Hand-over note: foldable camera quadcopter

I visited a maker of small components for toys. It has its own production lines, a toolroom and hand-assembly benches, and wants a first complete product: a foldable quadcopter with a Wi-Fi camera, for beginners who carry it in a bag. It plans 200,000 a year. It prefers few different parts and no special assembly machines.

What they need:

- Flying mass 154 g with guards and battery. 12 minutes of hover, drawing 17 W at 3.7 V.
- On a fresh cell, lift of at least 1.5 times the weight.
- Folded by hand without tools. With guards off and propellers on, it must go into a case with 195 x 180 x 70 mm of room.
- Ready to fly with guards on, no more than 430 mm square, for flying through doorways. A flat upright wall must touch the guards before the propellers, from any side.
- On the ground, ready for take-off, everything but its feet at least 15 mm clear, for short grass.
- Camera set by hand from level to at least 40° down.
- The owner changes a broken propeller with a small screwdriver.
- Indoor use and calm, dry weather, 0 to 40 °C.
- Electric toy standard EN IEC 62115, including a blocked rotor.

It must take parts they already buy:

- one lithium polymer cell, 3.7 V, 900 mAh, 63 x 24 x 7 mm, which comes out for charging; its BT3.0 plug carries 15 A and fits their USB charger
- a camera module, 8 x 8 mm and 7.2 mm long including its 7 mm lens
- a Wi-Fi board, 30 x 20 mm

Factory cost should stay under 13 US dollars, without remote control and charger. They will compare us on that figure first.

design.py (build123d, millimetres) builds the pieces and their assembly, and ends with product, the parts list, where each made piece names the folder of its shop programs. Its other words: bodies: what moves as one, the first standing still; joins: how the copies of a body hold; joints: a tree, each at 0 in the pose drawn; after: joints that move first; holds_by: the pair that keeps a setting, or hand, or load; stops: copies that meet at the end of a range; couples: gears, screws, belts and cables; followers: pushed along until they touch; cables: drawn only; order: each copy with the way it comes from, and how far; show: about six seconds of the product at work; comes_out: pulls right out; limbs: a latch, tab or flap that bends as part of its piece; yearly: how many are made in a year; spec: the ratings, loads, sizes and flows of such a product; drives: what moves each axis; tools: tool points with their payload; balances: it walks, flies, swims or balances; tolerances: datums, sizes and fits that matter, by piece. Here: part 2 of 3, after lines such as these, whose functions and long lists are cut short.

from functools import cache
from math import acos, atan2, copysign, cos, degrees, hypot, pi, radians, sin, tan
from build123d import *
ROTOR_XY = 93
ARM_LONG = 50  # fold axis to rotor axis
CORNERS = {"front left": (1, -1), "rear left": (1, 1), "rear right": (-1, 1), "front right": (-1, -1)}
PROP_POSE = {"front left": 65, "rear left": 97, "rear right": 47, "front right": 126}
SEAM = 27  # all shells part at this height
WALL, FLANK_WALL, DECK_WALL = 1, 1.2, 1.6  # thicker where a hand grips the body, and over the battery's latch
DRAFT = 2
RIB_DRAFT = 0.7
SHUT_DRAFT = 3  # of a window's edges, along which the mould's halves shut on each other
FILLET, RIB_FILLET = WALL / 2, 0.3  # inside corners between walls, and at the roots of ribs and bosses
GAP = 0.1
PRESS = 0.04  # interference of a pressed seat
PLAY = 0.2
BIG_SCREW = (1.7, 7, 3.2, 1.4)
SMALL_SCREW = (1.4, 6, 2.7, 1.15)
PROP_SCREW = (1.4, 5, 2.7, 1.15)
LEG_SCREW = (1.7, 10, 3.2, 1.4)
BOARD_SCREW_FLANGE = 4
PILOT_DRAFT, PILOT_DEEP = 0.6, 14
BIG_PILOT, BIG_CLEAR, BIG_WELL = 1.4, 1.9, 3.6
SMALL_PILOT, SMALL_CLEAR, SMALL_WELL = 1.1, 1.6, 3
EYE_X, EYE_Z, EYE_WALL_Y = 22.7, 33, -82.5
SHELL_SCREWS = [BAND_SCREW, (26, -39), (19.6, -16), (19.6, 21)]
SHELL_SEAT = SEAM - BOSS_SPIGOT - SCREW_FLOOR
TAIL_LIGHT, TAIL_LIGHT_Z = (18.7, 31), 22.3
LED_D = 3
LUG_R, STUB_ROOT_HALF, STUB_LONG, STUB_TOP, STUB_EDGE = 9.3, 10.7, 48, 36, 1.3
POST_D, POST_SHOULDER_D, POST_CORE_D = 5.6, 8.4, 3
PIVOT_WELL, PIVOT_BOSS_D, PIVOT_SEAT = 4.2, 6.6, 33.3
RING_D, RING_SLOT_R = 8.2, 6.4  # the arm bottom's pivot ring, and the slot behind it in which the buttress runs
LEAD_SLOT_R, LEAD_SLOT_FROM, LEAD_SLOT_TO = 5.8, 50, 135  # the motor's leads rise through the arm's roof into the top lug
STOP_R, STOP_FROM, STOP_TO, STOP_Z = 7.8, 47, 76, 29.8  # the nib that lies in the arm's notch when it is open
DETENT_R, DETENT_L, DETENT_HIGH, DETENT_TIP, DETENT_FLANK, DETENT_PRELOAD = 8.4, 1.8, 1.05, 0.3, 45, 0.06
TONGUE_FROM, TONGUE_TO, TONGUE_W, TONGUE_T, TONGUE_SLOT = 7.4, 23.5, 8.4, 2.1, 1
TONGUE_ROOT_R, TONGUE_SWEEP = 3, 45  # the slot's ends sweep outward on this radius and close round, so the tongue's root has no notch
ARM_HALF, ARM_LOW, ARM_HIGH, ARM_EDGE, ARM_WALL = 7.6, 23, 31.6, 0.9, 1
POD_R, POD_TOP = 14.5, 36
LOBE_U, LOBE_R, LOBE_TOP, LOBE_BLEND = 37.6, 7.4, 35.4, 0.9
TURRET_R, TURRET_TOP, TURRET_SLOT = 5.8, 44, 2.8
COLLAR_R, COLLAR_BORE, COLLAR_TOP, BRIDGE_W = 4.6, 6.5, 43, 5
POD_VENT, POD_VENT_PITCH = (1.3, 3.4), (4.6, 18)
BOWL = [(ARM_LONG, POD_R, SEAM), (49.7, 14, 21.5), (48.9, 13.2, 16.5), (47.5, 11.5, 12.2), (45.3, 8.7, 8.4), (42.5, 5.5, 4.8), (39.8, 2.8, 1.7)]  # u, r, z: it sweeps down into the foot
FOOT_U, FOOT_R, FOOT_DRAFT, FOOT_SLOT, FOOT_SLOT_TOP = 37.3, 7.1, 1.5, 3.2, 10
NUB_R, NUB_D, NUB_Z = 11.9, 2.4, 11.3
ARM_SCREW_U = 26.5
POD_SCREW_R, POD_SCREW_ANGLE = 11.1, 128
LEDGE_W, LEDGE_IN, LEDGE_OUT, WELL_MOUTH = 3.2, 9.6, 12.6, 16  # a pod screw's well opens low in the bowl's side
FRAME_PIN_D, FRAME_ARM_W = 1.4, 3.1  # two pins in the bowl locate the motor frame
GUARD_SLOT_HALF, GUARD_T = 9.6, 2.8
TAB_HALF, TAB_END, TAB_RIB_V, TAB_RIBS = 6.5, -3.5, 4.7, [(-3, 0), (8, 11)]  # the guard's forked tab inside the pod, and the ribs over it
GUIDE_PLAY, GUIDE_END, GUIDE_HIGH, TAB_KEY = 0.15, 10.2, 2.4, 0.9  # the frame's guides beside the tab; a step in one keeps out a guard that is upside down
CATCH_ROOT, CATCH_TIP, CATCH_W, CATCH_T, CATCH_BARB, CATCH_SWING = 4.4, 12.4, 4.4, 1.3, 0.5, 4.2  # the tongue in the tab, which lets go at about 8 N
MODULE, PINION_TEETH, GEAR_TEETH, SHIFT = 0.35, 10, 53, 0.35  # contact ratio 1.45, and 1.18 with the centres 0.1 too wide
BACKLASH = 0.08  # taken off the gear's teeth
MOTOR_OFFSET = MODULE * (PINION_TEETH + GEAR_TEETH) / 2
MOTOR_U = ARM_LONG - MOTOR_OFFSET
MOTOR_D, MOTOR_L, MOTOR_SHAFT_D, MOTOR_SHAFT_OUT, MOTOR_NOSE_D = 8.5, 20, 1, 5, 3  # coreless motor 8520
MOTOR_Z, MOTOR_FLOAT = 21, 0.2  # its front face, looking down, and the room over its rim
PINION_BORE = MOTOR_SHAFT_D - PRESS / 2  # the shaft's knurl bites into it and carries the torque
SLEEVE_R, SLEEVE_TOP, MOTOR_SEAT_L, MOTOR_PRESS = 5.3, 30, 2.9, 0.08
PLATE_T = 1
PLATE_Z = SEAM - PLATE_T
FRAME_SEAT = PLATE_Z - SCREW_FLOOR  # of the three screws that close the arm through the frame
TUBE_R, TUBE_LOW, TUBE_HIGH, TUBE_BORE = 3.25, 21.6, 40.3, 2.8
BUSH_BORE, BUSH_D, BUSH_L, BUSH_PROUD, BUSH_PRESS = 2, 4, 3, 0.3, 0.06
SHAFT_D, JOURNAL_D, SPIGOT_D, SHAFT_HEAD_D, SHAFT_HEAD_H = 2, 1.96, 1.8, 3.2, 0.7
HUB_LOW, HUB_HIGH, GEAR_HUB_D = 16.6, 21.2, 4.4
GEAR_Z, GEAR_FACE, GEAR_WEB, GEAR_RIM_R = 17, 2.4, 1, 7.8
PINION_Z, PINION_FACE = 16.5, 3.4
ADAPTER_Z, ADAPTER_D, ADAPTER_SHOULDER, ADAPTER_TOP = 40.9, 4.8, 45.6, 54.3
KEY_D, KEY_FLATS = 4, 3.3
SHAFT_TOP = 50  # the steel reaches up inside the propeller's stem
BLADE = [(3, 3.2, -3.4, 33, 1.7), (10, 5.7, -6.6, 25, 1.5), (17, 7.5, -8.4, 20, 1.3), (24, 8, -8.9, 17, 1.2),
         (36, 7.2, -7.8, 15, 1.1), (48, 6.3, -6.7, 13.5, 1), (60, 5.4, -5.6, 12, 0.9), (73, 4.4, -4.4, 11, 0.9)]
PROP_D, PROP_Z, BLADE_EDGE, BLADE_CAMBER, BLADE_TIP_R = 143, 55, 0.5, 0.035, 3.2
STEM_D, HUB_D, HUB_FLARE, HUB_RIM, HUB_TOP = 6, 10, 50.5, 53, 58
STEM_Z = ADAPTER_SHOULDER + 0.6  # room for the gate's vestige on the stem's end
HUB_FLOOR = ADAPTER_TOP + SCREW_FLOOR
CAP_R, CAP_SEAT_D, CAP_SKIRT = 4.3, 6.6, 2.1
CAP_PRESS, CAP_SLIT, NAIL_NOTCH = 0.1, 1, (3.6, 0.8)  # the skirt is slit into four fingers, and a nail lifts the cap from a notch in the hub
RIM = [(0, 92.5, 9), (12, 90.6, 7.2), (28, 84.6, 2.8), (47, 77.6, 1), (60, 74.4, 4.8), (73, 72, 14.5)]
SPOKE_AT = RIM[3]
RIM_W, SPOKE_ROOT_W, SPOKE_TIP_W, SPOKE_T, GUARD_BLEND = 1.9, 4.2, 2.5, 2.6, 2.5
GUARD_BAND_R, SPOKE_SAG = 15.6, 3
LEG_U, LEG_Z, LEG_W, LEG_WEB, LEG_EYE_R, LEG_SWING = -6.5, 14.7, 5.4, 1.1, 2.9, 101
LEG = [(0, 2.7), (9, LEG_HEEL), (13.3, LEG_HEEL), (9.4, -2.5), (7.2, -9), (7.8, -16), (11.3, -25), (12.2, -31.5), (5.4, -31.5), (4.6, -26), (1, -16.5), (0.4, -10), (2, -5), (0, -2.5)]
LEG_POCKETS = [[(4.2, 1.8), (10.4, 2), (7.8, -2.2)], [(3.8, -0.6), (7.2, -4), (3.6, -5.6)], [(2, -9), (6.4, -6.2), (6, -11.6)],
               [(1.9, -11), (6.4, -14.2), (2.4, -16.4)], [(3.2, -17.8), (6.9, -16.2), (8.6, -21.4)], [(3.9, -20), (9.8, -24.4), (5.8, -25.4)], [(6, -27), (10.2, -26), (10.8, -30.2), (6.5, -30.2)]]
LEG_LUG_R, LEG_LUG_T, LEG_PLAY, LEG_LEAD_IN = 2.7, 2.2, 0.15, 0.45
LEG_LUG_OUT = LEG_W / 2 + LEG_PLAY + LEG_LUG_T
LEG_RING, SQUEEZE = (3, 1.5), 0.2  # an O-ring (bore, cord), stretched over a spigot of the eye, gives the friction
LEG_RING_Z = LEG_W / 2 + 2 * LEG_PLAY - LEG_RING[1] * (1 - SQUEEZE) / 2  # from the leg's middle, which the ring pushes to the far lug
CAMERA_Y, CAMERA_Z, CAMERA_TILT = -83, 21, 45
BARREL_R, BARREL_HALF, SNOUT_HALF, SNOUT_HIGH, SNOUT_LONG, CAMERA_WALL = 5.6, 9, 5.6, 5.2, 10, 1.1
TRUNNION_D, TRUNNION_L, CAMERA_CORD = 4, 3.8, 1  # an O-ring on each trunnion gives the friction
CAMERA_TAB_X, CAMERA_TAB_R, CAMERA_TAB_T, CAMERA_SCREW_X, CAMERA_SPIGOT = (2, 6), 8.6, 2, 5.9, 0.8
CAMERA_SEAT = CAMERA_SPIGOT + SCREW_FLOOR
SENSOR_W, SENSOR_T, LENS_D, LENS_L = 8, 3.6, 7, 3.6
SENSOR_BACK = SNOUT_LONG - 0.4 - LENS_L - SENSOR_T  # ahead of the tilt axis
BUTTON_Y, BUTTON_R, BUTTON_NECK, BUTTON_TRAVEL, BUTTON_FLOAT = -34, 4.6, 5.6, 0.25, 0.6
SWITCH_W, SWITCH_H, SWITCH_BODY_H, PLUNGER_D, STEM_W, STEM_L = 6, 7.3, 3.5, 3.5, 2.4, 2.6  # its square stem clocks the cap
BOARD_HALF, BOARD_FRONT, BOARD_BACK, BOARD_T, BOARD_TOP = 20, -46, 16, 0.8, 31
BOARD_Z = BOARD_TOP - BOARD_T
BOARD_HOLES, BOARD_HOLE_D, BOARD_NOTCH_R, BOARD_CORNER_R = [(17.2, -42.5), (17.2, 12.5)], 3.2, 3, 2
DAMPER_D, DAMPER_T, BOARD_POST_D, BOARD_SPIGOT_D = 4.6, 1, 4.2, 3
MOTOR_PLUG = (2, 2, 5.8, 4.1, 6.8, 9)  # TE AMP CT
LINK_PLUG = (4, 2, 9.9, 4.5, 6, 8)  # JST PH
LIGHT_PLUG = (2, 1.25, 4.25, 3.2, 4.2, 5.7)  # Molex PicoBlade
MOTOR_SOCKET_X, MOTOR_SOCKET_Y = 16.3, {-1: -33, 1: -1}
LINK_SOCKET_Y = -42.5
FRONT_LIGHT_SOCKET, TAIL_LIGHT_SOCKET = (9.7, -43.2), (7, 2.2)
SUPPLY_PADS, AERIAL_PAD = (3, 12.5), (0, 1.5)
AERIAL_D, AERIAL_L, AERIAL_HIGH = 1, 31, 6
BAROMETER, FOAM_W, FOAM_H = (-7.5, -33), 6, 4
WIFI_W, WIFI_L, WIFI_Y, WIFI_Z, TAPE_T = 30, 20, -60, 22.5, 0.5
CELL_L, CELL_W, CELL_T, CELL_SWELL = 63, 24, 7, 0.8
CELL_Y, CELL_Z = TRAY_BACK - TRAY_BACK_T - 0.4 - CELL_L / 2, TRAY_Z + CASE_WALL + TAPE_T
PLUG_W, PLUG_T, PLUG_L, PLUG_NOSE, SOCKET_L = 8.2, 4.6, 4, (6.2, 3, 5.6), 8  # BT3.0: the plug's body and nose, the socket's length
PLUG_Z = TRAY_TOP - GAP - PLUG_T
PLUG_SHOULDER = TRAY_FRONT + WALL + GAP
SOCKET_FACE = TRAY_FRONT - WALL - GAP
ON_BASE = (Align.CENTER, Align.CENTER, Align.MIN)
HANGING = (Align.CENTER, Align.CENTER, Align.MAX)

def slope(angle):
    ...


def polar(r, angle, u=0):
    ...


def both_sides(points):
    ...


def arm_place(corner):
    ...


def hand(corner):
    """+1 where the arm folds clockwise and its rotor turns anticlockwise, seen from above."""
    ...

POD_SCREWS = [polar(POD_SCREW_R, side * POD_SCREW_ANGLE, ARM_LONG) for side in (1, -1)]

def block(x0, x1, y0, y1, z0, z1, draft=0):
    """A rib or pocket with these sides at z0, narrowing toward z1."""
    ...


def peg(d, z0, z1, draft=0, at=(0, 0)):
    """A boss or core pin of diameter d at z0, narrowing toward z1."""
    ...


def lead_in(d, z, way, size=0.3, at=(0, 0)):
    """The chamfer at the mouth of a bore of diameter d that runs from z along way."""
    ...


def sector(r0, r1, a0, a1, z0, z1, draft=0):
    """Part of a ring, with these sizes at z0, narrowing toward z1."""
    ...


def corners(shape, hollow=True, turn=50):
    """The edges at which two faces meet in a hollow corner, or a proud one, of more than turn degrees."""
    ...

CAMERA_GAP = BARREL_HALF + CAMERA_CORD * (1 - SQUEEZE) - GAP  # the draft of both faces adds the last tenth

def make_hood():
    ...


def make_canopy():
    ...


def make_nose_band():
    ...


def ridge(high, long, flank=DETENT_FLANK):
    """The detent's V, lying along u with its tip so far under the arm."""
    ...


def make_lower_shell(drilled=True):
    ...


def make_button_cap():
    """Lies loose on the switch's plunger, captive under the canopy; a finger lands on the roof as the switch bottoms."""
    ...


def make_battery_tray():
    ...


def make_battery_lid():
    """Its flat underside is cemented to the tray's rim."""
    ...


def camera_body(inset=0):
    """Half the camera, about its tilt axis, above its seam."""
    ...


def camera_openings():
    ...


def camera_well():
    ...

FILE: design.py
def make_camera_half():
    front = SENSOR_BACK + SENSOR_T + GAP
    with BuildPart() as half:
        add(camera_body())
        with BuildSketch(Plane.YZ):
            Circle(TRUNNION_D / 2)
            Rectangle(TRUNNION_D, TRUNNION_D, align=(Align.CENTER, Align.MIN), mode=Mode.INTERSECT)
        extrude(amount=BARREL_HALF + TRUNNION_L, both=True)
        add(block(*CAMERA_TAB_X, 0, CAMERA_TAB_R, 0, CAMERA_TAB_T))  # the lower half's tab ends the tilt both ways
        add(camera_body(CAMERA_WALL), mode=Mode.SUBTRACT)
        add(camera_openings(), mode=Mode.SUBTRACT)
        for side in (1, -1):  # ribs before and behind the sensor
            add(block(side * 2.4, side * 5, -SENSOR_BACK, CAMERA_WALL - SENSOR_BACK, 1.5, SNOUT_HIGH - 0.6))
            add(block(side * 2.9, side * 5, -front, -front - CAMERA_WALL, 2.4, SNOUT_HIGH - 0.6))
        # a screw's boss on one side; on the other its seat, which locates the other half's boss
        boss, seat = (CAMERA_SCREW_X, 0), (-CAMERA_SCREW_X, 0)
        add(peg(3.2, -CAMERA_SPIGOT, BARREL_R - 0.8, -RIB_DRAFT, boss))
        add(peg(SMALL_PILOT, -CAMERA_SPIGOT, SMALL_SCREW[1] - CAMERA_SEAT + 0.6, at=boss), mode=Mode.SUBTRACT)
        add(peg(SMALL_WELL + 2.2, 0, BARREL_R - 0.9, -RIB_DRAFT, seat))
        add(peg(3.2 + GAP, 0, CAMERA_SPIGOT, at=seat), mode=Mode.SUBTRACT)
        add(peg(SMALL_CLEAR, 0, CAMERA_SEAT, at=seat), mode=Mode.SUBTRACT)
        add(camera_well(), mode=Mode.SUBTRACT)
    return half.part


# ---------------------------------------------------------------- Arms

def beam(end, inset):
    """Half the arm's beam, from the seam up or down to the height end."""
    way = 1 if end > SEAM else -1
    with BuildPart() as part:
        with BuildSketch(Plane.XY.offset(SEAM)):
            with Locations((ARM_LONG / 2, 0)):
                SlotCenterToCenter(ARM_LONG, 2 * (ARM_HALF - inset))
        extrude(amount=end - SEAM - way * inset, taper=DRAFT)
        edge = (ARM_EDGE if way > 0 else ARM_EDGE / 2) - inset / 2
        if edge > 0:
            chamfer(part.faces().sort_by(Axis.Z)[-1 if way > 0 else 0].edges(), edge)
    return part.part


def drum(u, r, end, inset, edge, draft=DRAFT):
    """An upright round with a rounded end, from the seam to the height end."""
    way = 1 if end > SEAM else -1
    with BuildPart() as part:
        add(peg(2 * (r - inset), SEAM, end - way * inset, draft, (u, 0)))
        if edge > inset:
            fillet(part.faces().sort_by(Axis.Z)[-1 if way > 0 else 0].edges(), edge - inset)
    return part.part


@cache
def arm_top_body(inset=0):
    with BuildPart() as part:
        add(beam(ARM_HIGH, inset))
        add(drum(ARM_LONG, POD_R, POD_TOP, inset, 1.2))
        add(drum(LOBE_U, LOBE_R - 0.1, LOBE_TOP, inset, 1))
        add(drum(MOTOR_U, TURRET_R, TURRET_TOP, inset, 0.8, 1))
        if not inset:
            flat = ARM_HALF - ARM_EDGE - PLAY
            add(peg(2 * (LOBE_R + LOBE_BLEND - 0.35), ARM_HIGH, ARM_HIGH + LOBE_BLEND, 45, (LOBE_U, 0)) & block(0, MOTOR_U, -flat, flat, SEAM, POD_TOP))
        if inset < ARM_WALL:
            add(peg(2 * (COLLAR_R - inset), POD_TOP - 1, COLLAR_TOP - inset, 1, (ARM_LONG, 0)))
    return part.part


def arm_top_openings():
    """The turret's three windows, and the notches at the root that take the stop nib."""
    windows = [block(-TURRET_R - 0.9, -MOTOR_D / 2 + 0.3, -TURRET_SLOT / 2, TURRET_SLOT / 2, LOBE_TOP - ARM_WALL - 0.3, TURRET_TOP + 1, -SHUT_DRAFT)]
    windows += [block(-TURRET_SLOT / 2 + 0.6, TURRET_SLOT / 2 + 0.6, side * (MOTOR_D / 2 - 0.3), side * (TURRET_R + 0.5), POD_TOP + 0.6, TURRET_TOP + 1, -SHUT_DRAFT) for side in (1, -1)]
    notches = [sector(STOP_R - GAP, LUG_R + 1, side * STOP_FROM, side * 90, STOP_Z - PLAY, ARM_HIGH + 1) for side in (1, -1)]
    return [window.moved(Pos(MOTOR_U, 0)) for window in windows] + notches


def guard_slot():
    return block(ARM_LONG + 8, ARM_LONG + POD_R + 1, -GUARD_SLOT_HALF, GUARD_SLOT_HALF, SEAM + GUARD_T + PLAY, SEAM, -SHUT_DRAFT)


def root_openings():
    """The roof's hole for the arm bottom's pivot ring, and a slot for the motor's leads on either side of it."""
    under = ARM_HIGH - ARM_WALL
    slots = [sector(POST_D / 2, LEAD_SLOT_R, side * LEAD_SLOT_FROM, side * LEAD_SLOT_TO, under - 1, ARM_HIGH + 1) for side in (1, -1)]
    return [peg(RING_D - GAP, under - 1, ARM_HIGH + 1), lead_in(RING_D - GAP, under, 1), *slots]


def make_arm_top():
    ceiling = POD_TOP - ARM_WALL / 2
    with BuildPart() as arm:
        add(arm_top_body())
        add(block(MOTOR_U, ARM_LONG, -BRIDGE_W / 2, BRIDGE_W / 2, POD_TOP - 1, COLLAR_TOP - 0.6, 1))
        add(arm_top_body(ARM_WALL), mode=Mode.SUBTRACT)
        add(peg(COLLAR_BORE, POD_TOP - 2, COLLAR_TOP + 1, RIB_DRAFT, (ARM_LONG, 0)), mode=Mode.SUBTRACT)
        add(arm_top_openings(), mode=Mode.SUBTRACT)
        add([guard_slot(), lead_in(COLLAR_BORE, POD_TOP - ARM_WALL, 1, 0.4, (ARM_LONG, 0)), *root_openings()], mode=Mode.SUBTRACT)
        with BuildSketch(Plane.XY.offset(POD_TOP)):
            with Locations((ARM_LONG, 0)), GridLocations(*POD_VENT_PITCH, 3, 2):
                RectangleRounded(*POD_VENT, 0.4)
        extrude(amount=-ARM_WALL, mode=Mode.SUBTRACT)
        # the motor's stop, screw bosses and the ribs that hold the guard's tab down
        add(block(MOTOR_U + MOTOR_D / 2 - 1.5, MOTOR_U + TURRET_R - 0.6, -0.5, 0.5, MOTOR_Z + MOTOR_L + MOTOR_FLOAT, TURRET_TOP - ARM_WALL / 2, -RIB_DRAFT))
        add(peg(3.2, SEAM, ARM_HIGH - ARM_WALL / 2, -RIB_DRAFT, (ARM_SCREW_U, 0)))
        add(peg(SMALL_PILOT, SEAM, ARM_HIGH - 0.7, at=(ARM_SCREW_U, 0)), mode=Mode.SUBTRACT)
        for side, at in zip((1, -1), POD_SCREWS):
            add(peg(3.2, SEAM, ceiling, -RIB_DRAFT, at))
            with Locations(Pos(ARM_LONG, 0) * Rot(0, 0, side * POD_SCREW_ANGLE)):
                add(block(POD_SCREW_R, POD_R - 0.8, -1.3, 1.3, SEAM, ceiling, -RIB_DRAFT))
            add(peg(SMALL_PILOT, SEAM, POD_TOP - ARM_WALL, PILOT_DRAFT, at), mode=Mode.SUBTRACT)
            for u0, u1 in TAB_RIBS:
                add(block(ARM_LONG + u0, ARM_LONG + u1, side * TAB_RIB_V - ARM_WALL / 2, side * TAB_RIB_V + ARM_WALL / 2, SEAM + GUARD_T + PLAY, ceiling, -RIB_DRAFT))
    return arm.part


@cache
def arm_low_body(inset=0):
    with BuildPart() as part:
        for k, (u, r, z) in enumerate(BOWL):
            (u0, r0, z0), (u1, r1, z1) = BOWL[max(k - 1, 0)], BOWL[min(k + 1, len(BOWL) - 1)]
            beside, ahead = (inset * (hypot(1, run / (z0 - z1)) if k else 1) for run in (r0 - r1, r0 + u0 - r1 - u1))  # the wall, measured level
            with BuildSketch(Plane.XY.offset(z)):
                with Locations((u + beside - ahead, 0)):
                    Circle(r - beside)
        loft()
        add(beam(ARM_LOW, inset))
        add(drum(FOOT_U, FOOT_R, inset / 3, inset, 1.2 + inset / 2, FOOT_DRAFT))  # with a thicker sole
    return part.part


def ledge(side, z0, z1, r0=LEDGE_IN, r1=LEDGE_OUT, wide=LEDGE_W, draft=0):
    """The shelf in the bowl on which the motor frame lies; below it, the well of its screw."""
    with BuildPart() as part:
        with Locations(Pos(ARM_LONG, 0) * Rot(0, 0, side * POD_SCREW_ANGLE)):
            add(block(r0, r1, -wide / 2, wide / 2, z0, z1, draft))
    return part.part


def arm_bottom_openings():
    """Screw wells, and the slots in the foot."""
    wells = [ledge(side, FRAME_SEAT, 3, LEDGE_IN - GAP / 2, POD_R + 1, LEDGE_W + GAP, -SHUT_DRAFT)
             - ledge(side, FRAME_SEAT, WELL_MOUTH, LEDGE_OUT, 2 * POD_R, 3 * LEDGE_W, RIB_DRAFT) for side in (1, -1)]  # above its mouth a well keeps the wall behind it
    wells += [block(FOOT_U - 1 - FOOT_SLOT / 2, FOOT_U - 1 + FOOT_SLOT / 2, side * 4.6, side * (FOOT_R + 1), FOOT_SLOT_TOP, -1, -SHUT_DRAFT) for side in (1, -1)]
    return wells + [peg(SMALL_WELL, FRAME_SEAT, ARM_LOW - 1, at=(ARM_SCREW_U, 0))]


def make_arm_bottom():
    floor, half = ARM_LOW + ARM_WALL / 2, ARM_HALF - ARM_WALL / 2
    slot_v, slot_end = (TONGUE_W + TONGUE_SLOT) / 2, TONGUE_TO - TONGUE_SLOT / 2
    run, flare = TONGUE_ROOT_R * sin(radians(TONGUE_SWEEP)), TONGUE_ROOT_R * (1 - cos(radians(TONGUE_SWEEP)))
    bend = slot_end - run
    with BuildPart() as inside:  # the guard's catch, the frame's shelves and the ribs under its pins
        add(block(ARM_LONG + CATCH_TIP, ARM_LONG + POD_R, -1.2, 1.2, SEAM, BOWL[3][2], -RIB_DRAFT))
        for side in (1, -1):
            add(ledge(side, FRAME_SEAT, PLATE_Z, r1=POD_R))
            add(ledge(side, FRAME_SEAT, BOWL[3][2], LEDGE_OUT - GAP, POD_R, draft=-SHUT_DRAFT))
            add(block(ARM_LONG - 0.8, ARM_LONG + 0.8, side * (POD_SCREW_R - 1), side * POD_R, PLATE_Z, BOWL[4][2], -RIB_DRAFT))
        add(arm_low_body(ARM_WALL / 2), mode=Mode.INTERSECT)
    with BuildPart() as arm:
        add(arm_low_body())
        add(peg(NUB_D, NUB_Z, NUB_Z + 4, -DRAFT, (ARM_LONG + NUB_R, 0)))
        add(peg(NUB_D + 0.7, NUB_Z + 2.6, BOWL[1][2], -1, (ARM_LONG + NUB_R, 0)))
        add(arm_low_body(ARM_WALL), mode=Mode.SUBTRACT)
        add(inside.part)
        for side in (1, -1):
            add(peg(FRAME_PIN_D, PLATE_Z, SEAM, at=(ARM_LONG, side * POD_SCREW_R)))
            add(peg(FRAME_PIN_D, SEAM, SEAM + 0.8, 20, (ARM_LONG, side * POD_SCREW_R)))
        # the buttress's slot with a shoulder at each end, the pivot ring, a screw's seat and the detent's tongue
        add(sector(POST_D / 2, RING_SLOT_R, 90, 270, ARM_LOW - 1, SEAM), mode=Mode.SUBTRACT)
        add(block(0, 2, -half, half, floor, SEAM, RIB_DRAFT))
        add(peg(RING_D, ARM_LOW, ARM_HIGH, RIB_DRAFT))
        add([peg(POST_D + PLAY, ARM_LOW, ARM_HIGH, RIB_DRAFT), lead_in(POST_D + PLAY, ARM_LOW, 1)], mode=Mode.SUBTRACT)
        add(peg(SMALL_WELL + 2, PLATE_Z, floor, at=(ARM_SCREW_U, 0)))
        with BuildSketch(Plane.XY.offset(floor)):
            pad = [(TONGUE_FROM, slot_v), (bend, slot_v), (slot_end, slot_v + flare), (slot_end, half), (TONGUE_TO + 1.4, half)]
            Polygon(*[(u, -v) for u, v in pad], *pad[::-1], align=None)
        extrude(amount=ARM_LOW + TONGUE_T - floor)
        add(arm_bottom_openings(), mode=Mode.SUBTRACT)
        for at in (*POD_SCREWS, (ARM_SCREW_U, 0)):
            add(peg(SMALL_CLEAR, FRAME_SEAT, PLATE_Z, at=at), mode=Mode.SUBTRACT)
        with BuildSketch(Plane.XY.offset(ARM_LOW)):
            with Locations((bend, 0)):
                Rectangle(bend - TONGUE_FROM + TONGUE_SLOT, TONGUE_W + 2 * TONGUE_SLOT, align=(Align.MAX, Align.CENTER))
                Rectangle(bend - TONGUE_FROM, TONGUE_W, align=(Align.MAX, Align.CENTER), mode=Mode.SUBTRACT)
            for side in (1, -1):
                with BuildLine():
                    slot_arc = CenterArc((bend, side * (slot_v + TONGUE_ROOT_R)), TONGUE_ROOT_R, -side * 90, side * TONGUE_SWEEP)
                SlotArc(slot_arc, TONGUE_SLOT)
        extrude(amount=TONGUE_T, dir=(0, 0, 1), mode=Mode.SUBTRACT)
        add(ridge(DETENT_HIGH, DETENT_L))
    return arm.part


def make_motor_frame():
    """Motor sleeve, bearing tube and the guard's guides on one plate, drawn about the rotor axis."""
    motor, guide = (-MOTOR_OFFSET, 0), TAB_HALF + GUIDE_PLAY
    screws_at, pins_at = [(u - ARM_LONG, v) for u, v in (*POD_SCREWS, (ARM_SCREW_U, 0))], [(0, side * POD_SCREW_R) for side in (1, -1)]
    with BuildPart() as frame:
        with BuildSketch(Plane.XY.offset(PLATE_Z)):
            for u, v in screws_at + pins_at:
                with Locations((u / 2, v / 2)):
                    SlotCenterToCenter(hypot(u, v), FRAME_ARM_W, rotation=degrees(atan2(v, u)))
            half = [(-MOTOR_OFFSET, 4), screws_at[0], (TAB_END, guide + WALL), (GUIDE_END, guide + WALL)]
            Polygon(*[(u, -v) for u, v in half], *half[::-1], align=None)
            with Locations((CATCH_ROOT, 0)):
                Rectangle(GUIDE_END, CATCH_W + 2 * TONGUE_SLOT, align=(Align.MIN, Align.CENTER), mode=Mode.SUBTRACT)
            with Locations(*screws_at):
                Circle(SMALL_CLEAR / 2, mode=Mode.SUBTRACT)
            with Locations(*pins_at):
                Circle((FRAME_PIN_D + GAP) / 2, mode=Mode.SUBTRACT)
        extrude(amount=PLATE_T)
        for end in (TUBE_LOW, TUBE_HIGH):
            add(peg(2 * TUBE_R, SEAM, end, RIB_DRAFT))
        for end in (MOTOR_Z - 1, SLEEVE_TOP):
            add(peg(2 * SLEEVE_R, SEAM, end, RIB_DRAFT, motor))
        for end in (TUBE_LOW + 1, SLEEVE_TOP - 0.5):
            add(block(-MOTOR_OFFSET, 0, -0.6, 0.6, SEAM, end, RIB_DRAFT))
        fillet([edge for edge in corners(frame.part) if edge.bounding_box().size.Z < GAP], FILLET)  # the roots of tube, sleeve and web
        for side in (1, -1):
            add(block(TAB_END, GUIDE_END, side * guide, side * (guide + WALL), SEAM, SEAM + GUIDE_HIGH))
        add(block(TAB_END, GUIDE_END, TAB_HALF - TAB_KEY + PLAY, guide, SEAM, SEAM + TAB_KEY - PLAY))
        add(peg(MOTOR_D - MOTOR_PRESS, MOTOR_Z, SLEEVE_TOP, at=motor), mode=Mode.SUBTRACT)
        for z, draft in ((MOTOR_Z + MOTOR_SEAT_L, 0.6), (SLEEVE_TOP - 1.5, 10)):  # over its straight seat the bore has draft, and then a lead-in
            add(peg(MOTOR_D - MOTOR_PRESS, z, SLEEVE_TOP, -draft, motor), mode=Mode.SUBTRACT)
        add(peg(6, MOTOR_Z, MOTOR_Z - 1, at=motor), mode=Mode.SUBTRACT)
        for end, way in ((TUBE_LOW, 1), (TUBE_HIGH, -1)):
            add(peg(BUSH_D - BUSH_PRESS, end, end + way * (BUSH_L - BUSH_PROUD)), mode=Mode.SUBTRACT)
            add(peg(TUBE_BORE, (TUBE_LOW + TUBE_HIGH) / 2, end, -RIB_DRAFT), mode=Mode.SUBTRACT)
            add(lead_in(BUSH_D - BUSH_PRESS, end, way), mode=Mode.SUBTRACT)
    return frame.part


def toothed(teeth, shift, thinned, z):
    """Involute teeth of 20 degrees, the first one on +x."""
    pitch = MODULE * teeth / 2
    base, root, tip = pitch * cos(radians(20)), pitch + MODULE * (shift - 1.25), pitch + MODULE * (shift + 1)
    involute = lambda angle: tan(angle) - angle
    half = lambda r: degrees((MODULE * (pi / 2 + 2 * shift * slope(20)) - thinned) / (2 * pitch) + involute(radians(20)) - involute(acos(min(base / r, 1))))
    start = base if base > root + GAP else root
    radii = [start, (start + tip) / 2, tip]
    with BuildSketch(Plane.XY.offset(z)) as sketch:
        with BuildLine():
            for k in range(teeth):
                at, step = 360 * k / teeth, 360 / teeth
                for side in (1, -1):
                    ThreePointArc(*[polar(r, at + side * half(r)) for r in radii])
                    if root < start:
                        Line(polar(root, at + side * half(start)), polar(start, at + side * half(start)))
                Line(polar(tip, at - half(tip)), polar(tip, at + half(tip)))
                Line(polar(root, at + half(start)), polar(root, at + step - half(start)))
        make_face()
    return sketch.sketch


def make_main_gear():
    with BuildPart() as gear:
        extrude(toothed(GEAR_TEETH, -SHIFT, BACKLASH, GEAR_Z), GEAR_FACE, dir=(0, 0, 1))
        add(peg(2 * GEAR_RIM_R, GEAR_Z + GEAR_WEB, GEAR_Z + GEAR_FACE, -DRAFT), mode=Mode.SUBTRACT)
        for end in (HUB_LOW, HUB_HIGH):
            add(peg(GEAR_HUB_D, GEAR_Z, end, 1))
        with Locations((0, 0, GEAR_Z + GEAR_FACE)), PolarLocations(5, 6):
            Hole(1.5)
        add(peg(SHAFT_D - PRESS, HUB_LOW, HUB_HIGH), mode=Mode.SUBTRACT)
        add(lead_in(SHAFT_D - PRESS, HUB_LOW, 1, 0.2), mode=Mode.SUBTRACT)
    return gear.part


def make_pinion():
    with BuildPart() as pinion:
        extrude(toothed(PINION_TEETH, SHIFT, 0, PINION_Z), PINION_FACE, dir=(0, 0, 1))
        add(peg(PINION_BORE, PINION_Z, PINION_Z + PINION_FACE), mode=Mode.SUBTRACT)
        add(lead_in(PINION_BORE, PINION_Z + PINION_FACE, -1, 0.15), mode=Mode.SUBTRACT)
    return pinion.part

def shaft_profile(journal=JOURNAL_D):
    """r, z: head, knurled seat of the gear, journal, knurled spigot for the adapter, and its plain tip."""
    low, head, tip = HUB_LOW - SHAFT_HEAD_H, SHAFT_HEAD_D / 2, (SPIGOT_D - PRESS) / 2
    step = [(SHAFT_D / 2, HUB_HIGH - 0.4), (journal / 2, HUB_HIGH - 0.4)] if journal < SHAFT_D else []
    return [(0, low), (head - 0.2, low), (head, low + 0.2), (head, HUB_LOW), (SHAFT_D / 2, HUB_LOW), *step, (journal / 2, ADAPTER_Z - 0.2),
            (SPIGOT_D / 2, ADAPTER_Z + 0.1), (SPIGOT_D / 2, ADAPTER_SHOULDER - 0.5), (tip, ADAPTER_SHOULDER - 0.3), (tip, SHAFT_TOP - 0.3), (tip - 0.2, SHAFT_TOP), (0, SHAFT_TOP)]


def make_rotor_shaft():
    with BuildPart() as shaft:
        with BuildSketch(Plane.XZ):
            Polygon(*shaft_profile(), align=None)
        revolve(axis=Axis.Z)
    return shaft.part


def key(grow, top):
    """The round with two flats by which the adapter drives the propeller."""
    with BuildPart() as part:
        add(peg(KEY_D + grow, ADAPTER_SHOULDER, top, RIB_DRAFT))
        add(block(-KEY_D, KEY_D, -(KEY_FLATS + grow) / 2, (KEY_FLATS + grow) / 2, ADAPTER_SHOULDER, top, RIB_DRAFT), mode=Mode.INTERSECT)
    return part.part


def make_adapter():
    with BuildPart() as adapter:
        add(peg(ADAPTER_D, ADAPTER_SHOULDER, ADAPTER_Z, RIB_DRAFT))
        add(key(0, ADAPTER_TOP))
        add(peg(SPIGOT_D - PRESS, ADAPTER_Z, SHAFT_TOP), mode=Mode.SUBTRACT)
        add(lead_in(SPIGOT_D - PRESS, ADAPTER_Z, 1), mode=Mode.SUBTRACT)
        add(peg(SMALL_PILOT, ADAPTER_TOP, SHAFT_TOP), mode=Mode.SUBTRACT)
    return adapter.part


@cache
def blade(turn):
    """One blade along +x; turn is +1 for a rotor that turns anticlockwise, seen from above."""
    with BuildPart() as part:
        for r, lead, trail, angle, thick in BLADE:
            on_chord = lambda y, up: (turn * y, PROP_Z + y * slope(angle) + up)
            middle, camber, edge = (lead + trail) / 2, BLADE_CAMBER * (lead - trail), BLADE_EDGE / 2
            with BuildSketch(Plane.YZ.offset(r)):
                with BuildLine():
                    for side in (1, -1):
                        ThreePointArc(on_chord(trail, side * edge), on_chord(middle, camber + side * thick / 2), on_chord(lead, side * edge))
                    for y in (lead, trail):
                        Line(on_chord(y, -edge), on_chord(y, edge))
                make_face()
        loft()
    return part.part


def propeller(turn):
    stem, seat = STEM_Z, (CAP_SEAT_D - CAP_PRESS) / 2  # the screw clamps the hub's floor on the adapter's end
    with BuildPart() as prop:
        add(blade(turn))
        add(blade(turn), rotation=(0, 0, 180))
        with BuildSketch(Plane.XY.offset(ADAPTER_SHOULDER)):  # rounds the tips
            RectangleRounded(PROP_D, 2 * BLADE[-2][1] - 0.4, BLADE_TIP_R)
            Rectangle(PROP_D - 2 * BLADE_TIP_R, 3 * HUB_D)
        extrude(amount=HUB_TOP - ADAPTER_SHOULDER + 2, mode=Mode.INTERSECT)
        with BuildSketch(Plane.XZ):
            Polygon((0, stem), (STEM_D / 2, stem), (STEM_D / 2 + GAP, HUB_FLARE), (HUB_D / 2 - GAP, HUB_RIM), (HUB_D / 2, PROP_Z),
                    (HUB_D / 2 - GAP, HUB_TOP - 0.4), (HUB_D / 2 - 0.4, HUB_TOP), (0, HUB_TOP), align=None)
        revolve(axis=Axis.Z)
        add(key(GAP, ADAPTER_TOP), mode=Mode.SUBTRACT)
        add(lead_in(KEY_D + GAP, stem, 1, 0.15), mode=Mode.SUBTRACT)
        add(peg(SMALL_CLEAR, ADAPTER_TOP, HUB_FLOOR), mode=Mode.SUBTRACT)
        add([peg(2 * seat, HUB_TOP, HUB_FLOOR), lead_in(2 * seat, HUB_TOP, -1, 0.2)], mode=Mode.SUBTRACT)
        add(block(-NAIL_NOTCH[0] / 2, NAIL_NOTCH[0] / 2, -HUB_D, HUB_D, HUB_TOP - NAIL_NOTCH[1], HUB_TOP + 1), mode=Mode.SUBTRACT)
    return prop.part


def make_propeller_a():
    return propeller(-1)


def make_propeller_b():
    return propeller(1)


def make_hub_cap():
    bore, seat = CAP_SEAT_D / 2 - WALL, CAP_SEAT_D / 2
    with BuildPart() as cap:
        with BuildSketch(Plane.XZ.shift_origin((0, 0, HUB_TOP))):
            with BuildLine():
                CenterArc((0, 0), CAP_R, 0, 90)
                Polyline((CAP_R, 0), (seat, 0), (seat, 0.3 - CAP_SKIRT), (seat - 0.3, -CAP_SKIRT), (bore + GAP, -CAP_SKIRT), (bore, 0.8))
                CenterArc((0, 0.8), bore, 0, 90)
                Line((0, 0.8 + bore), (0, CAP_R))
            make_face()
        revolve(axis=Axis.Z)
        with BuildSketch(Plane.XY.offset(HUB_TOP)):
            for turn in (45, -45):
                Rectangle(2 * CAP_R, CAP_SLIT, rotation=turn)
        extrude(amount=-CAP_SKIRT, mode=Mode.SUBTRACT)
    return cap.part


def rim_at(v):
    """u and height of the guard's rim at v, on a smooth curve through its rows."""
    rows = [(-RIM[1][0], *RIM[1][1:]), *RIM]
    v = min(abs(v), RIM[-1][0] + 4)
    k = max(i for i in range(1, len(rows) - 1) if rows[i][0] <= v)
    rate = lambda i, n: (rows[min(i + 1, len(rows) - 1)][n] - rows[i - 1][n]) / (rows[min(i + 1, len(rows) - 1)][0] - rows[i - 1][0])
    step = rows[k + 1][0] - rows[k][0]
    t = (v - rows[k][0]) / step
    return [(1 + 2 * t) * (1 - t) ** 2 * rows[k][n] + t * t * (3 - 2 * t) * rows[k + 1][n] + step * t * (1 - t) * ((1 - t) * rate(k, n) - t * rate(k + 1, n)) for n in (1, 2)]


@cache
def guard_sweep():
    """The face that the guard's underside follows: level at the pod, curving up to the wave of the rim."""
    def height(u, v):
        reach, rise = rim_at(v)
        out = max(u - 22, 0) / (reach - 22)
        sag = SPOKE_SAG * sin(pi * min(out, 1) ** 1.3) ** 2
        return SEAM + (GUARD_T - SPOKE_T) / 2 - sag + rise * (out ** 2.5 if out < 1 else 1 + 0.5 * (1 - 1 / (1 + 5 * (out - 1))))
    return Face.make_surface_from_array_of_points([[(u, v, height(u, v)) for v in range(-90, 91, 5)] for u in range(-10, 111, 5)], tol=0.02)


def catch_window(z):
    return block(CATCH_ROOT, CATCH_TIP + TONGUE_SLOT, -CATCH_W / 2 - TONGUE_SLOT, CATCH_W / 2 + TONGUE_SLOT, z, SEAM + GUARD_T + 1)


def make_guard():
    """Drawn about the rotor axis."""
    v, u, _ = SPOKE_AT
    middle = Spline(*[(u, -v) for v, u, _ in RIM[:0:-1]], *[(u, v) for v, u, _ in RIM])
    beside = lambda t, turn: middle @ t + (middle % t).rotate(Axis.Z, turn) * RIM_W / 2
    with BuildPart() as guard:
        with BuildSketch() as outline:
            with BuildLine():
                for turn in (90, -90):
                    Spline(*[beside(k / 20, turn) for k in range(21)])
                for end, turn in ((0, 180), (1, 0)):
                    ThreePointArc(beside(end, 90), beside(end, turn), beside(end, -90))
            make_face()
            with Locations(*[Rot(0, 0, side * degrees(atan2(v, u))) for side in (1, -1)]):
                Polygon((POD_R + PLAY, -SPOKE_ROOT_W / 2), (hypot(u, v), -SPOKE_TIP_W / 2), (hypot(u, v), SPOKE_TIP_W / 2), (POD_R + PLAY, SPOKE_ROOT_W / 2), align=None)
            fillet([c for c in outline.vertices() if hypot(c.X - u, abs(c.Y) - v) < 3], GUARD_BLEND)
        extrude(amount=60)
        add(Solid.extrude(guard_sweep(), (0, 0, SPOKE_T)), mode=Mode.INTERSECT)
        with BuildSketch(Plane.XY.offset(SEAM)):  # the band that fills the pod's slot
            Circle(GUARD_BAND_R)
            Circle(POD_R - WALL, mode=Mode.SUBTRACT)
            Rectangle(GUARD_BAND_R, 2 * (GUARD_SLOT_HALF - PLAY), align=(Align.MIN, Align.CENTER), mode=Mode.INTERSECT)
            prong = [(TAB_END, TAB_HALF - 0.7), (TAB_END + 1.5, TAB_HALF), (POD_R - 0.6, TAB_HALF)]
            Polygon(*[(u, -v) for u, v in prong], *prong[::-1], align=None)
            with Locations((-TUBE_R, 0)):  # the tab forks round the bearing tube
                SlotCenterToCenter(2 * TUBE_R, 2 * (TUBE_R + PLAY), mode=Mode.SUBTRACT)
        extrude(amount=GUARD_T)
        with BuildSketch(Plane.XZ.shift_origin((TAB_END, 0, SEAM + GUARD_T))):  # leads the prongs in under the ribs
            Polygon((0, 0), (0, -0.5), (1, 0), align=None)
        extrude(amount=TAB_HALF, both=True, mode=Mode.SUBTRACT)
        add(block(TAB_END, GUIDE_END + 0.5, TAB_HALF - TAB_KEY, TAB_HALF, SEAM, SEAM + TAB_KEY), mode=Mode.SUBTRACT)  # room for the guide's step
        with BuildSketch(Plane.XY.offset(SEAM)):  # room for the fillet at the tube's root
            with Locations((-TUBE_R, 0)):
                SlotCenterToCenter(2 * TUBE_R, 2 * (TUBE_R + FILLET))
        extrude(amount=FILLET, taper=45, mode=Mode.SUBTRACT)
        add(catch_window(SEAM), mode=Mode.SUBTRACT)
        with BuildSketch(Plane.XZ.shift_origin((0, 0, SEAM))):
            Polygon((CATCH_ROOT, 0), (CATCH_TIP - 1.3, 0), (CATCH_TIP - 0.65, -CATCH_BARB), (CATCH_TIP - 0.35, -CATCH_BARB), (CATCH_TIP, 0), (CATCH_TIP, CATCH_T), (CATCH_ROOT, CATCH_T), align=None)
        extrude(amount=CATCH_W / 2, both=True)
    return guard.part


def make_leg():
    """Drawn flat about its pivot, lowered: x outward, y up."""
    with BuildPart() as leg:
        with BuildSketch() as outline:
            Polygon(*LEG[::-1], align=None)
            fillet([c for c in outline.vertices() if -30 < c.Y < -6], 8)
            fillet([c for c in outline.vertices() if c.Y < -31 or c.X > 13], 0.7)
            Circle(LEG_EYE_R)
            Circle(BIG_CLEAR / 2, mode=Mode.SUBTRACT)
        extrude(amount=LEG_W / 2, both=True)
        add(peg(2 * LEG_EYE_R + 0.6, LEG_RING_Z - LEG_RING[1] * (1 - SQUEEZE) / 2, LEG_W), mode=Mode.SUBTRACT)  # room for the O-ring
        add(ring(BIG_CLEAR, LEG_RING[0] + GAP, LEG_W / 2))
        for side in (1, -1):
            with BuildSketch(Plane.XY.offset(side * LEG_WEB / 2)):
                for corners in LEG_POCKETS:
                    Polygon(*corners, align=None)
            extrude(amount=LEG_W / 2, dir=(0, 0, side), mode=Mode.SUBTRACT)
    return leg.part


def make_flight_board():
    with BuildPart() as board:
        with BuildSketch():
            with Locations((0, (BOARD_FRONT + BOARD_BACK) / 2)):
                RectangleRounded(2 * BOARD_HALF, BOARD_BACK - BOARD_FRONT, BOARD_CORNER_R)
            with Locations(*both_sides([(BOARD_HALF, SHELL_SCREWS[2][1])])):
                Circle(BOARD_NOTCH_R, mode=Mode.SUBTRACT)
            with Locations(*both_sides(BOARD_HOLES)):
                Circle(BOARD_HOLE_D / 2, mode=Mode.SUBTRACT)
        extrude(amount=BOARD_T)
    return board.part


# ---------------------------------------------------------------- Bought parts

def tapping_screw(d, long, head_d, head_h):
    with BuildPart() as screw:
        with BuildSketch(Plane.XZ):
            Polygon((0, -long), (0.15, -long), (d / 2, 0.8 * d - long), (d / 2, 0), (head_d / 2, 0), (head_d / 2, 0.58 * head_h), (0.35 * head_d, head_h), (0, head_h), align=None)
        revolve(axis=Axis.Z)
        with BuildSketch(Plane.XY.offset(head_h)):
            for turn in (0, 90):
                Rectangle(0.55 * head_d, 0.13 * head_d, rotation=turn)
        extrude(amount=-0.6 * head_h, mode=Mode.SUBTRACT)
    return screw.part


def make_shell_screw():
    return tapping_screw(*BIG_SCREW)


def make_small_screw():
    return tapping_screw(*SMALL_SCREW)


def make_propeller_screw():
    return tapping_screw(*PROP_SCREW)


def make_leg_screw():
    return tapping_screw(*LEG_SCREW)


def make_board_screw():
    with BuildPart() as screw:
        add(tapping_screw(*SMALL_SCREW))
        Cylinder(BOARD_SCREW_FLANGE / 2, 0.4, align=ON_BASE)
    return screw.part


def make_motor_can():
    with BuildPart() as can:
        Cylinder(MOTOR_D / 2, MOTOR_L, align=HANGING)
        fillet(can.edges().group_by(Axis.Z)[-1], 0.4)
        Cylinder(MOTOR_NOSE_D / 2, 0.5, align=ON_BASE)
        with Locations((0, 0, -MOTOR_L)):
            Cylinder(MOTOR_D / 2 - 0.5, 0.8, mode=Mode.SUBTRACT)
        with Locations((0, 0, 0.5)):
            Cylinder(MOTOR_SHAFT_D / 2 + 0.03, MOTOR_L - 1.5, align=HANGING, mode=Mode.SUBTRACT)
    return can.part


def make_motor_shaft():
    with BuildPart() as shaft:
        with Locations((0, 0, MOTOR_SHAFT_OUT)):
            Cylinder(MOTOR_SHAFT_D / 2, MOTOR_SHAFT_OUT + MOTOR_L - 3, align=HANGING)
        chamfer(shaft.edges().group_by(Axis.Z)[-1], 0.1)
    return shaft.part


def ring(bore, d, high, edge=0):
    with BuildPart() as part:
        with BuildSketch():
            Circle(d / 2)
            Circle(bore / 2, mode=Mode.SUBTRACT)
        extrude(amount=high)
        if edge:
            chamfer(part.edges().filter_by(GeomType.CIRCLE), edge)
    return part.part


def make_bush():
    return ring(BUSH_BORE, BUSH_D, BUSH_L, 0.15)


def make_damper():
    return ring(BOARD_SPIGOT_D, DAMPER_D, DAMPER_T)


def o_ring(bore, cord):
    with BuildPart() as part:
        Torus((bore + cord) / 2, cord / 2)
    return part.part


def make_leg_ring():
    return o_ring(*LEG_RING)


def make_camera_ring():
    return o_ring(TRUNNION_D, CAMERA_CORD)


def make_light():
    with BuildPart() as led:
        Cylinder(LED_D / 2 + 0.4, 1, align=ON_BASE)
        Cylinder(LED_D / 2, 3.66, align=ON_BASE)
        with Locations((0, 0, 3.66)):
            Sphere(LED_D / 2 - 0.01)
        with GridLocations(2.5, 0, 2, 1):
            Box(0.5, 0.5, 4, align=HANGING)
    return led.part


def make_switch_body():
    with BuildPart() as body:
        Box(SWITCH_W, SWITCH_W, SWITCH_BODY_H, align=ON_BASE)
        with GridLocations(0, 4.5, 1, 2):
            Box(9, 0.7, 0.3, align=ON_BASE)
        with Locations((0, 0, SWITCH_BODY_H)):
            Cylinder(PLUNGER_D / 2 + GAP, 2.6, mode=Mode.SUBTRACT)
    return body.part


def make_switch_plunger():
    with BuildPart() as plunger:
        with Locations((0, 0, SWITCH_H - STEM_L)):
            Cylinder(PLUNGER_D / 2, SWITCH_H - STEM_L - SWITCH_BODY_H + 1.3 - BUTTON_TRAVEL, align=HANGING)
            Box(STEM_W, STEM_W, STEM_L, align=ON_BASE)
        chamfer(plunger.faces().sort_by(Axis.Z)[-1].edges(), 0.15)
    return plunger.part


def socket(kind):
    _, _, long, wide, high, _ = kind
    with BuildPart() as part:
        Box(long, wide, high, align=ON_BASE)
        with Locations((0, 0, high)):
            Box(long - 1, wide - 1, high - 1.5, align=HANGING, mode=Mode.SUBTRACT)
        with Locations((0, -wide / 2, high)):
            Box(1.2, 1.2, high - 2, align=HANGING, mode=Mode.SUBTRACT)  # keyway
    return part.part


def plug(kind):
    _, _, long, wide, _, high = kind
    with BuildPart() as part:
        with Locations((0, 0, high)):
            Box(long - 1 + PRESS, wide - 1, high - 1.5, align=HANGING)
            Box(long - GAP, wide - 1, 0.8, align=HANGING)
        with Locations((0, 0.5 - wide / 2, high)):
            Box(1, 1, high - 2.5, align=HANGING)  # key
    return part.part


def make_motor_socket():
    return socket(MOTOR_PLUG)


def make_motor_plug():
    return plug(MOTOR_PLUG)


def make_link_socket():
    return socket(LINK_PLUG)


def make_link_plug():
    return plug(LINK_PLUG)


def make_light_socket():
    return socket(LIGHT_PLUG)


def make_light_plug():
    return plug(LIGHT_PLUG)


PIN_D, PIN_X, PIN_L = 1.5, 1.5, 3.8  # of the battery's plug
PINS = [Pos(x, 0, PLUG_T / 2) * Rot(90, 0, 0) for x in (-PIN_X, PIN_X)]


def plug_nose(grow, long):
    """From y = 0 toward -y; two cut corners key it."""
    wide, high, _ = PLUG_NOSE
    with BuildPart() as part:
        with BuildSketch(Plane.XZ.shift_origin((0, 0, PLUG_T / 2))) as section:
            Rectangle(wide + grow, high + grow)
            chamfer(section.vertices().group_by(Axis.Y)[-1], 0.6)
        extrude(amount=long)
    return part.part


def make_battery_socket():
    """Its face on y = 0, with two pins in a shroud that opens toward +y."""
    with BuildPart() as part:
        Box(PLUG_W, SOCKET_L, PLUG_T, align=(Align.CENTER, Align.MAX, Align.MIN))
        add(plug_nose(PLAY, PIN_L + PLAY), mode=Mode.SUBTRACT)
        with Locations(*[Pos(0, -PLAY) * pin for pin in PINS]):
            Cylinder(PIN_D / 2, PIN_L, align=ON_BASE)
    return part.part


def make_battery_plug():
    """Its shoulder on y = 0, and its nose toward -y."""
    long = PLUG_NOSE[2]
    with BuildPart() as part:
        add(plug_nose(0, long))
        chamfer(part.faces().sort_by(Axis.Y)[0].edges(), 0.3)
        Box(PLUG_W, PLUG_L, PLUG_T, align=(Align.CENTER, Align.MIN, Align.MIN))
        with Locations(*[Pos(0, -long) * pin for pin in PINS]):
            Cylinder(PIN_D / 2 + 0.02, PIN_L + PLAY, align=HANGING, mode=Mode.SUBTRACT)
            Cone(PIN_D / 2 - GAP, PIN_D / 2 + 0.25, 0.4, align=HANGING, mode=Mode.SUBTRACT)
    return part.part


def make_cell():
    with BuildPart() as cell:
        Box(CELL_W, CELL_L, CELL_T, align=ON_BASE)
        fillet(cell.edges().filter_by(Axis.Y), 0.3 * CELL_T)
    return cell.part


def make_tape():
    with BuildPart() as tape:
        Box(20, 14, TAPE_T, align=ON_BASE)
    return tape.part


def make_wifi_board():
    with BuildPart() as board:
        Box(WIFI_W, WIFI_L, 0.8, align=ON_BASE)
        with Locations((-7, 0, 0.8), (7, 0, 0.8)):
            Box(8, 8, 1, align=ON_BASE)
        with Locations((0, 2 - WIFI_L / 2, 0.8)):
            Box(10, 3.5, 1.4, align=ON_BASE)  # socket of the camera's flat cable
    return board.part


def make_camera_module():
    """Looking along +z from the back of its sensor."""
    with BuildPart() as module:
        Box(SENSOR_W, SENSOR_W, SENSOR_T, align=ON_BASE)
        with Locations((0, 0, SENSOR_T + LENS_L)):
            Cylinder(LENS_D / 2, LENS_L, align=HANGING)
            Cone(1.2, LENS_D / 2 - 0.6, 0.8, align=HANGING, mode=Mode.SUBTRACT)
    return module.part


def make_aerial():
    """A quarter wave of solid wire, bent over toward the tail."""
    with BuildPart() as aerial:
        with BuildLine(Plane.YZ) as path:
            FilletPolyline((0, 0), (0, AERIAL_HIGH), (AERIAL_L - AERIAL_HIGH, AERIAL_HIGH), radius=3 * AERIAL_D)
        with BuildSketch():
            Circle(AERIAL_D / 2)
        sweep(path=path.line)
    return aerial.part


def make_barometer_foam():
    with BuildPart() as foam:
        Box(FOAM_W, FOAM_W, FOAM_H, align=ON_BASE)
        Box(3.6, 3.6, 1.4, align=ON_BASE, mode=Mode.SUBTRACT)
    return foam.part


# ---------------------------------------------------------------- Assembly

ARMS = [arm_place(corner) for corner in CORNERS]
PODS = [arm * Pos(ARM_LONG, 0) for arm in ARMS]
ROTORS = {corner: Pos(sx * ROTOR_XY, sy * ROTOR_XY) * Rot(0, 0, PROP_POSE[corner]) for corner, (sx, sy) in CORNERS.items()}
MOTORS = [arm * Pos(MOTOR_U, 0, MOTOR_Z) * Rot(180, 0, 0) for arm in ARMS]
LEG_PIVOTS = [arm * Pos(LEG_U, 0, LEG_Z) * Rot(90, 0, 0) for arm in ARMS]
MOTOR_SOCKETS = [Pos(sx * MOTOR_SOCKET_X, MOTOR_SOCKET_Y[sy], BOARD_TOP) * Rot(0, 0, sx * 90) for sx, sy in CORNERS.values()]
LIGHT_SOCKETS = [Pos(*at, BOARD_TOP) for at in both_sides([FRONT_LIGHT_SOCKET, TAIL_LIGHT_SOCKET])]
CAMERA = Pos(0, CAMERA_Y, CAMERA_Z)
FROM_BELOW = Rot(180, 0, 0)

if __name__ == "__main__":
    arm_top, arm_bottom, motor_frame, guard, leg = make_arm_top(), make_arm_bottom(), make_motor_frame(), make_guard(), make_leg()
    leg_screw, leg_ring, camera_ring, board_screw = make_leg_screw(), make_leg_ring(), make_camera_ring(), make_board_screw()
    main_gear, pinion, rotor_shaft, adapter, hub_cap, bush = make_main_gear(), make_pinion(), make_rotor_shaft(), make_adapter(), make_hub_cap(), make_bush()
    motor_can, motor_shaft, propeller_a, propeller_b = make_motor_can(), make_motor_shaft(), make_propeller_a(), make_propeller_b()
    shell_screw, small_screw, damper, light, tape = make_shell_screw(), make_small_screw(), make_damper(), make_light(), make_tape()
    camera_half, motor_socket, motor_plug = make_camera_half(), make_motor_socket(), make_motor_plug()
    propeller_screw, light_socket, light_plug = make_propeller_screw(), make_light_socket(), make_light_plug()
    assembly = Compound(children=[
        Location() * make_lower_shell(),  # Lower shell-1
        Location() * make_hood(),  # Hood-1
        Location() * make_canopy(),  # Canopy-1
        Location() * make_nose_band(),  # Nose band-1
        Location() * make_button_cap(),  # Button cap-1
        *[Pos(*at, SHELL_SEAT) * FROM_BELOW * shell_screw for at in both_sides(SHELL_SCREWS)],  # Shell screw
        *[arm * Pos(0, 0, PIVOT_SEAT) * shell_screw for arm in ARMS],  # Pivot screw
        *[arm * arm_top for arm in ARMS],  # Arm top
        *[arm * arm_bottom for arm in ARMS],  # Arm bottom
        *[arm * Pos(ARM_SCREW_U, 0, FRAME_SEAT) * FROM_BELOW * small_screw for arm in ARMS],  # Arm screw
        *[arm * Pos(*at, FRAME_SEAT) * FROM_BELOW * small_screw for arm in ARMS for at in POD_SCREWS],  # Pod screw
        *[pod * motor_frame for pod in PODS],  # Motor frame
        *[pod * Pos(0, 0, z) * bush for pod in PODS for z in (TUBE_LOW - BUSH_PROUD, TUBE_HIGH + BUSH_PROUD - BUSH_L)],  # Bush
        *[motor * motor_can for motor in MOTORS],  # Motor can
        *[motor * motor_shaft for motor in MOTORS],  # Motor shaft
        *[arm * Pos(MOTOR_U, 0) * pinion for arm in ARMS],  # Pinion
        *[pod * main_gear for pod in PODS],  # Main gear
        *[pod * rotor_shaft for pod in PODS],  # Rotor shaft
        *[rotor * adapter for rotor in ROTORS.values()],  # Adapter
        *[rotor * propeller_a for corner, rotor in ROTORS.items() if hand(corner) < 0],  # Propeller A
        *[rotor * propeller_b for corner, rotor in ROTORS.items() if hand(corner) > 0],  # Propeller B
        *[rotor * Pos(0, 0, HUB_FLOOR) * propeller_screw for rotor in ROTORS.values()],  # Propeller screw
        *[rotor * hub_cap for rotor in ROTORS.values()],  # Hub cap
        *[pod * guard for pod in PODS],  # Guard
        *[pivot * Pos(0, 0, -LEG_PLAY) * Rot(0, 0, -LEG_SWING) * leg for pivot in LEG_PIVOTS],  # Leg
        *[pivot * Pos(0, 0, LEG_RING_Z - LEG_PLAY) * leg_ring for pivot in LEG_PIVOTS],  # Leg ring
        *[pivot * Rot(90 + 90 * sx, 0, 0) * Pos(0, 0, LEG_LUG_OUT - GAP / 4) * leg_screw for pivot, (sx, _) in zip(LEG_PIVOTS, CORNERS.values())],  # Leg screw
        *[CAMERA * Rot(0, turn, 0) * camera_half for turn in (180, 0)],  # Camera half
        *[CAMERA * Rot(0, turn, 0) * Pos(-CAMERA_SCREW_X, 0, CAMERA_SEAT) * small_screw for turn in (180, 0)],  # Camera screw
        *[CAMERA * Pos(side * (BARREL_HALF + CAMERA_GAP) / 2, 0) * Rot(0, 90, 0) * camera_ring for side in (1, -1)],  # Camera ring
        CAMERA * Pos(0, -SENSOR_BACK, 0) * Rot(90, 0, 0) * make_camera_module(),  # Camera module-1
        Pos(0, 0, BOARD_Z) * make_flight_board(),  # Flight board-1
        *[Pos(*at, BOARD_Z - DAMPER_T * (1 - SQUEEZE / 2)) * damper for at in both_sides(BOARD_HOLES)],  # Damper
        *[Pos(*at, BOARD_TOP) * board_screw for at in both_sides(BOARD_HOLES)],  # Board screw
        Pos(0, BUTTON_Y, BOARD_TOP) * make_switch_body(),  # Switch body-1
        Pos(0, BUTTON_Y, BOARD_TOP) * make_switch_plunger(),  # Switch plunger-1
        Pos(*BAROMETER, BOARD_TOP) * make_barometer_foam(),  # Barometer foam-1
        Pos(*AERIAL_PAD, BOARD_TOP) * make_aerial(),  # Aerial-1
        *[place * motor_socket for place in MOTOR_SOCKETS],  # Motor socket
        *[place * motor_plug for place in MOTOR_SOCKETS],  # Motor plug
        Pos(0, LINK_SOCKET_Y, BOARD_TOP) * make_link_socket(),  # Link socket-1
        Pos(0, LINK_SOCKET_Y, BOARD_TOP) * make_link_plug(),  # Link plug-1
        *[place * light_socket for place in LIGHT_SOCKETS],  # Light socket
        *[place * light_plug for place in LIGHT_SOCKETS],  # Light plug
        Pos(0, WIFI_Y, WIFI_Z) * make_wifi_board(),  # WiFi board-1
        Pos(0, WIFI_Y, WIFI_Z - TAPE_T) * tape,  # Tape-1
        *[Pos(side * EYE_X, EYE_WALL_Y + 1, EYE_Z) * Rot(90, 0, 0) * light for side in (1, -1)],  # Front light
        *[Pos(*at, TAIL_LIGHT_Z + 1) * Rot(180, 0, 90) * light for at in both_sides([TAIL_LIGHT])],  # Tail light
        Pos(0, SOCKET_FACE, PLUG_Z) * make_battery_socket(),  # Battery socket-1
        Location() * make_battery_tray(),  # Battery tray-1
        Location() * make_battery_lid(),  # Battery lid-1
        Pos(0, PLUG_SHOULDER, PLUG_Z) * make_battery_plug(),  # Battery plug-1
        Pos(0, CELL_Y, CELL_Z) * make_cell(),  # Cell-1
        Pos(0, CELL_Y, CELL_Z - TAPE_T) * tape,  # Tape-2
    ])


def point(corner, u, v, z):
    """A place on an arm or stub; v counts away from the side to which the arm folds."""
    return list((arm_place(corner) * Pos(u, hand(corner) * v, z)).position)


def way(corner, u, v, z):
    return list((Vector(point(corner, u, v, z)) - Vector(point(corner, 0, 0, 0))).normalized())


UP, DOWN, AHEAD, ASTERN = [0, 0, 1], [0, 0, -1], [0, -1, 0], [0, 1, 0]
NUMBER = {corner: n for n, corner in enumerate(CORNERS, 1)}
PROPELLER = {"front left": "Propeller A-1", "rear left": "Propeller B-1", "rear right": "Propeller A-2", "front right": "Propeller B-2"}
SHELL = "#3c4046 plastic"
GUARD_AWAY = 280
MOTOR = "coreless motor 8.5 x 20, shaft 1 with knurled end, 3.7 V, 50000 rpm"
SWITCH = "tactile switch 6 x 6 x 7.3 with square stem, surface mount, 1.6 N"


def made(folder, material="ABS", finish=SHELL):
    return {"folder": folder, "material": material, "finish": finish}


def bought(name, material, finish, grams):
    return {"bought": name, "material": material, "finish": finish, "grams": grams}


def screws(size):
    return {"bought": f"TAPPING {size[0]}x{size[1]}", "finish": "blackened steel"}


def copies(piece, *numbers):
    return [f"{piece}-{n}" for n in numbers]


def pair(piece, n):
    return copies(piece, 2 * n - 1, 2 * n)


def put(names, source, travel):
    return {"put": names if isinstance(names, list) else [names], "from": source, "travel": travel}


def arm_bodies(corner, n):
    return {
        f"{corner} arm": [f"Arm top-{n}", f"Arm bottom-{n}", f"Motor frame-{n}", f"Motor can-{n}", f"Arm screw-{n}", *pair("Pod screw", n), *pair("Bush", n)],
        f"{corner} rotor": [f"Rotor shaft-{n}", f"Main gear-{n}", f"Adapter-{n}", PROPELLER[corner], f"Propeller screw-{n}", f"Hub cap-{n}"],
        f"{corner} motor": [f"Motor shaft-{n}", f"Pinion-{n}"],
        f"{corner} guard": [f"Guard-{n}"],
        f"{corner} leg": [f"Leg-{n}", f"Leg ring-{n}"],
    }


def arm_joins(corner, n):
    return [*[[name, f"Motor frame-{n}", "press"] for name in (*pair("Bush", n), f"Motor can-{n}")],
            [f"Pinion-{n}", f"Motor shaft-{n}", "press"], [f"Main gear-{n}", f"Rotor shaft-{n}", "press"], [f"Adapter-{n}", f"Rotor shaft-{n}", "press"],
            [f"Hub cap-{n}", PROPELLER[corner], "press"],
            *[[f"{kind} socket-{n}", "Flight board-1", "solder"] for kind in ("Motor", "Light")],
            *[[f"{kind} plug-{n}", f"{kind} socket-{n}", "press"] for kind in ("Motor", "Light")]]  # these plugs and the link's hold by their friction locks and pull off by hand
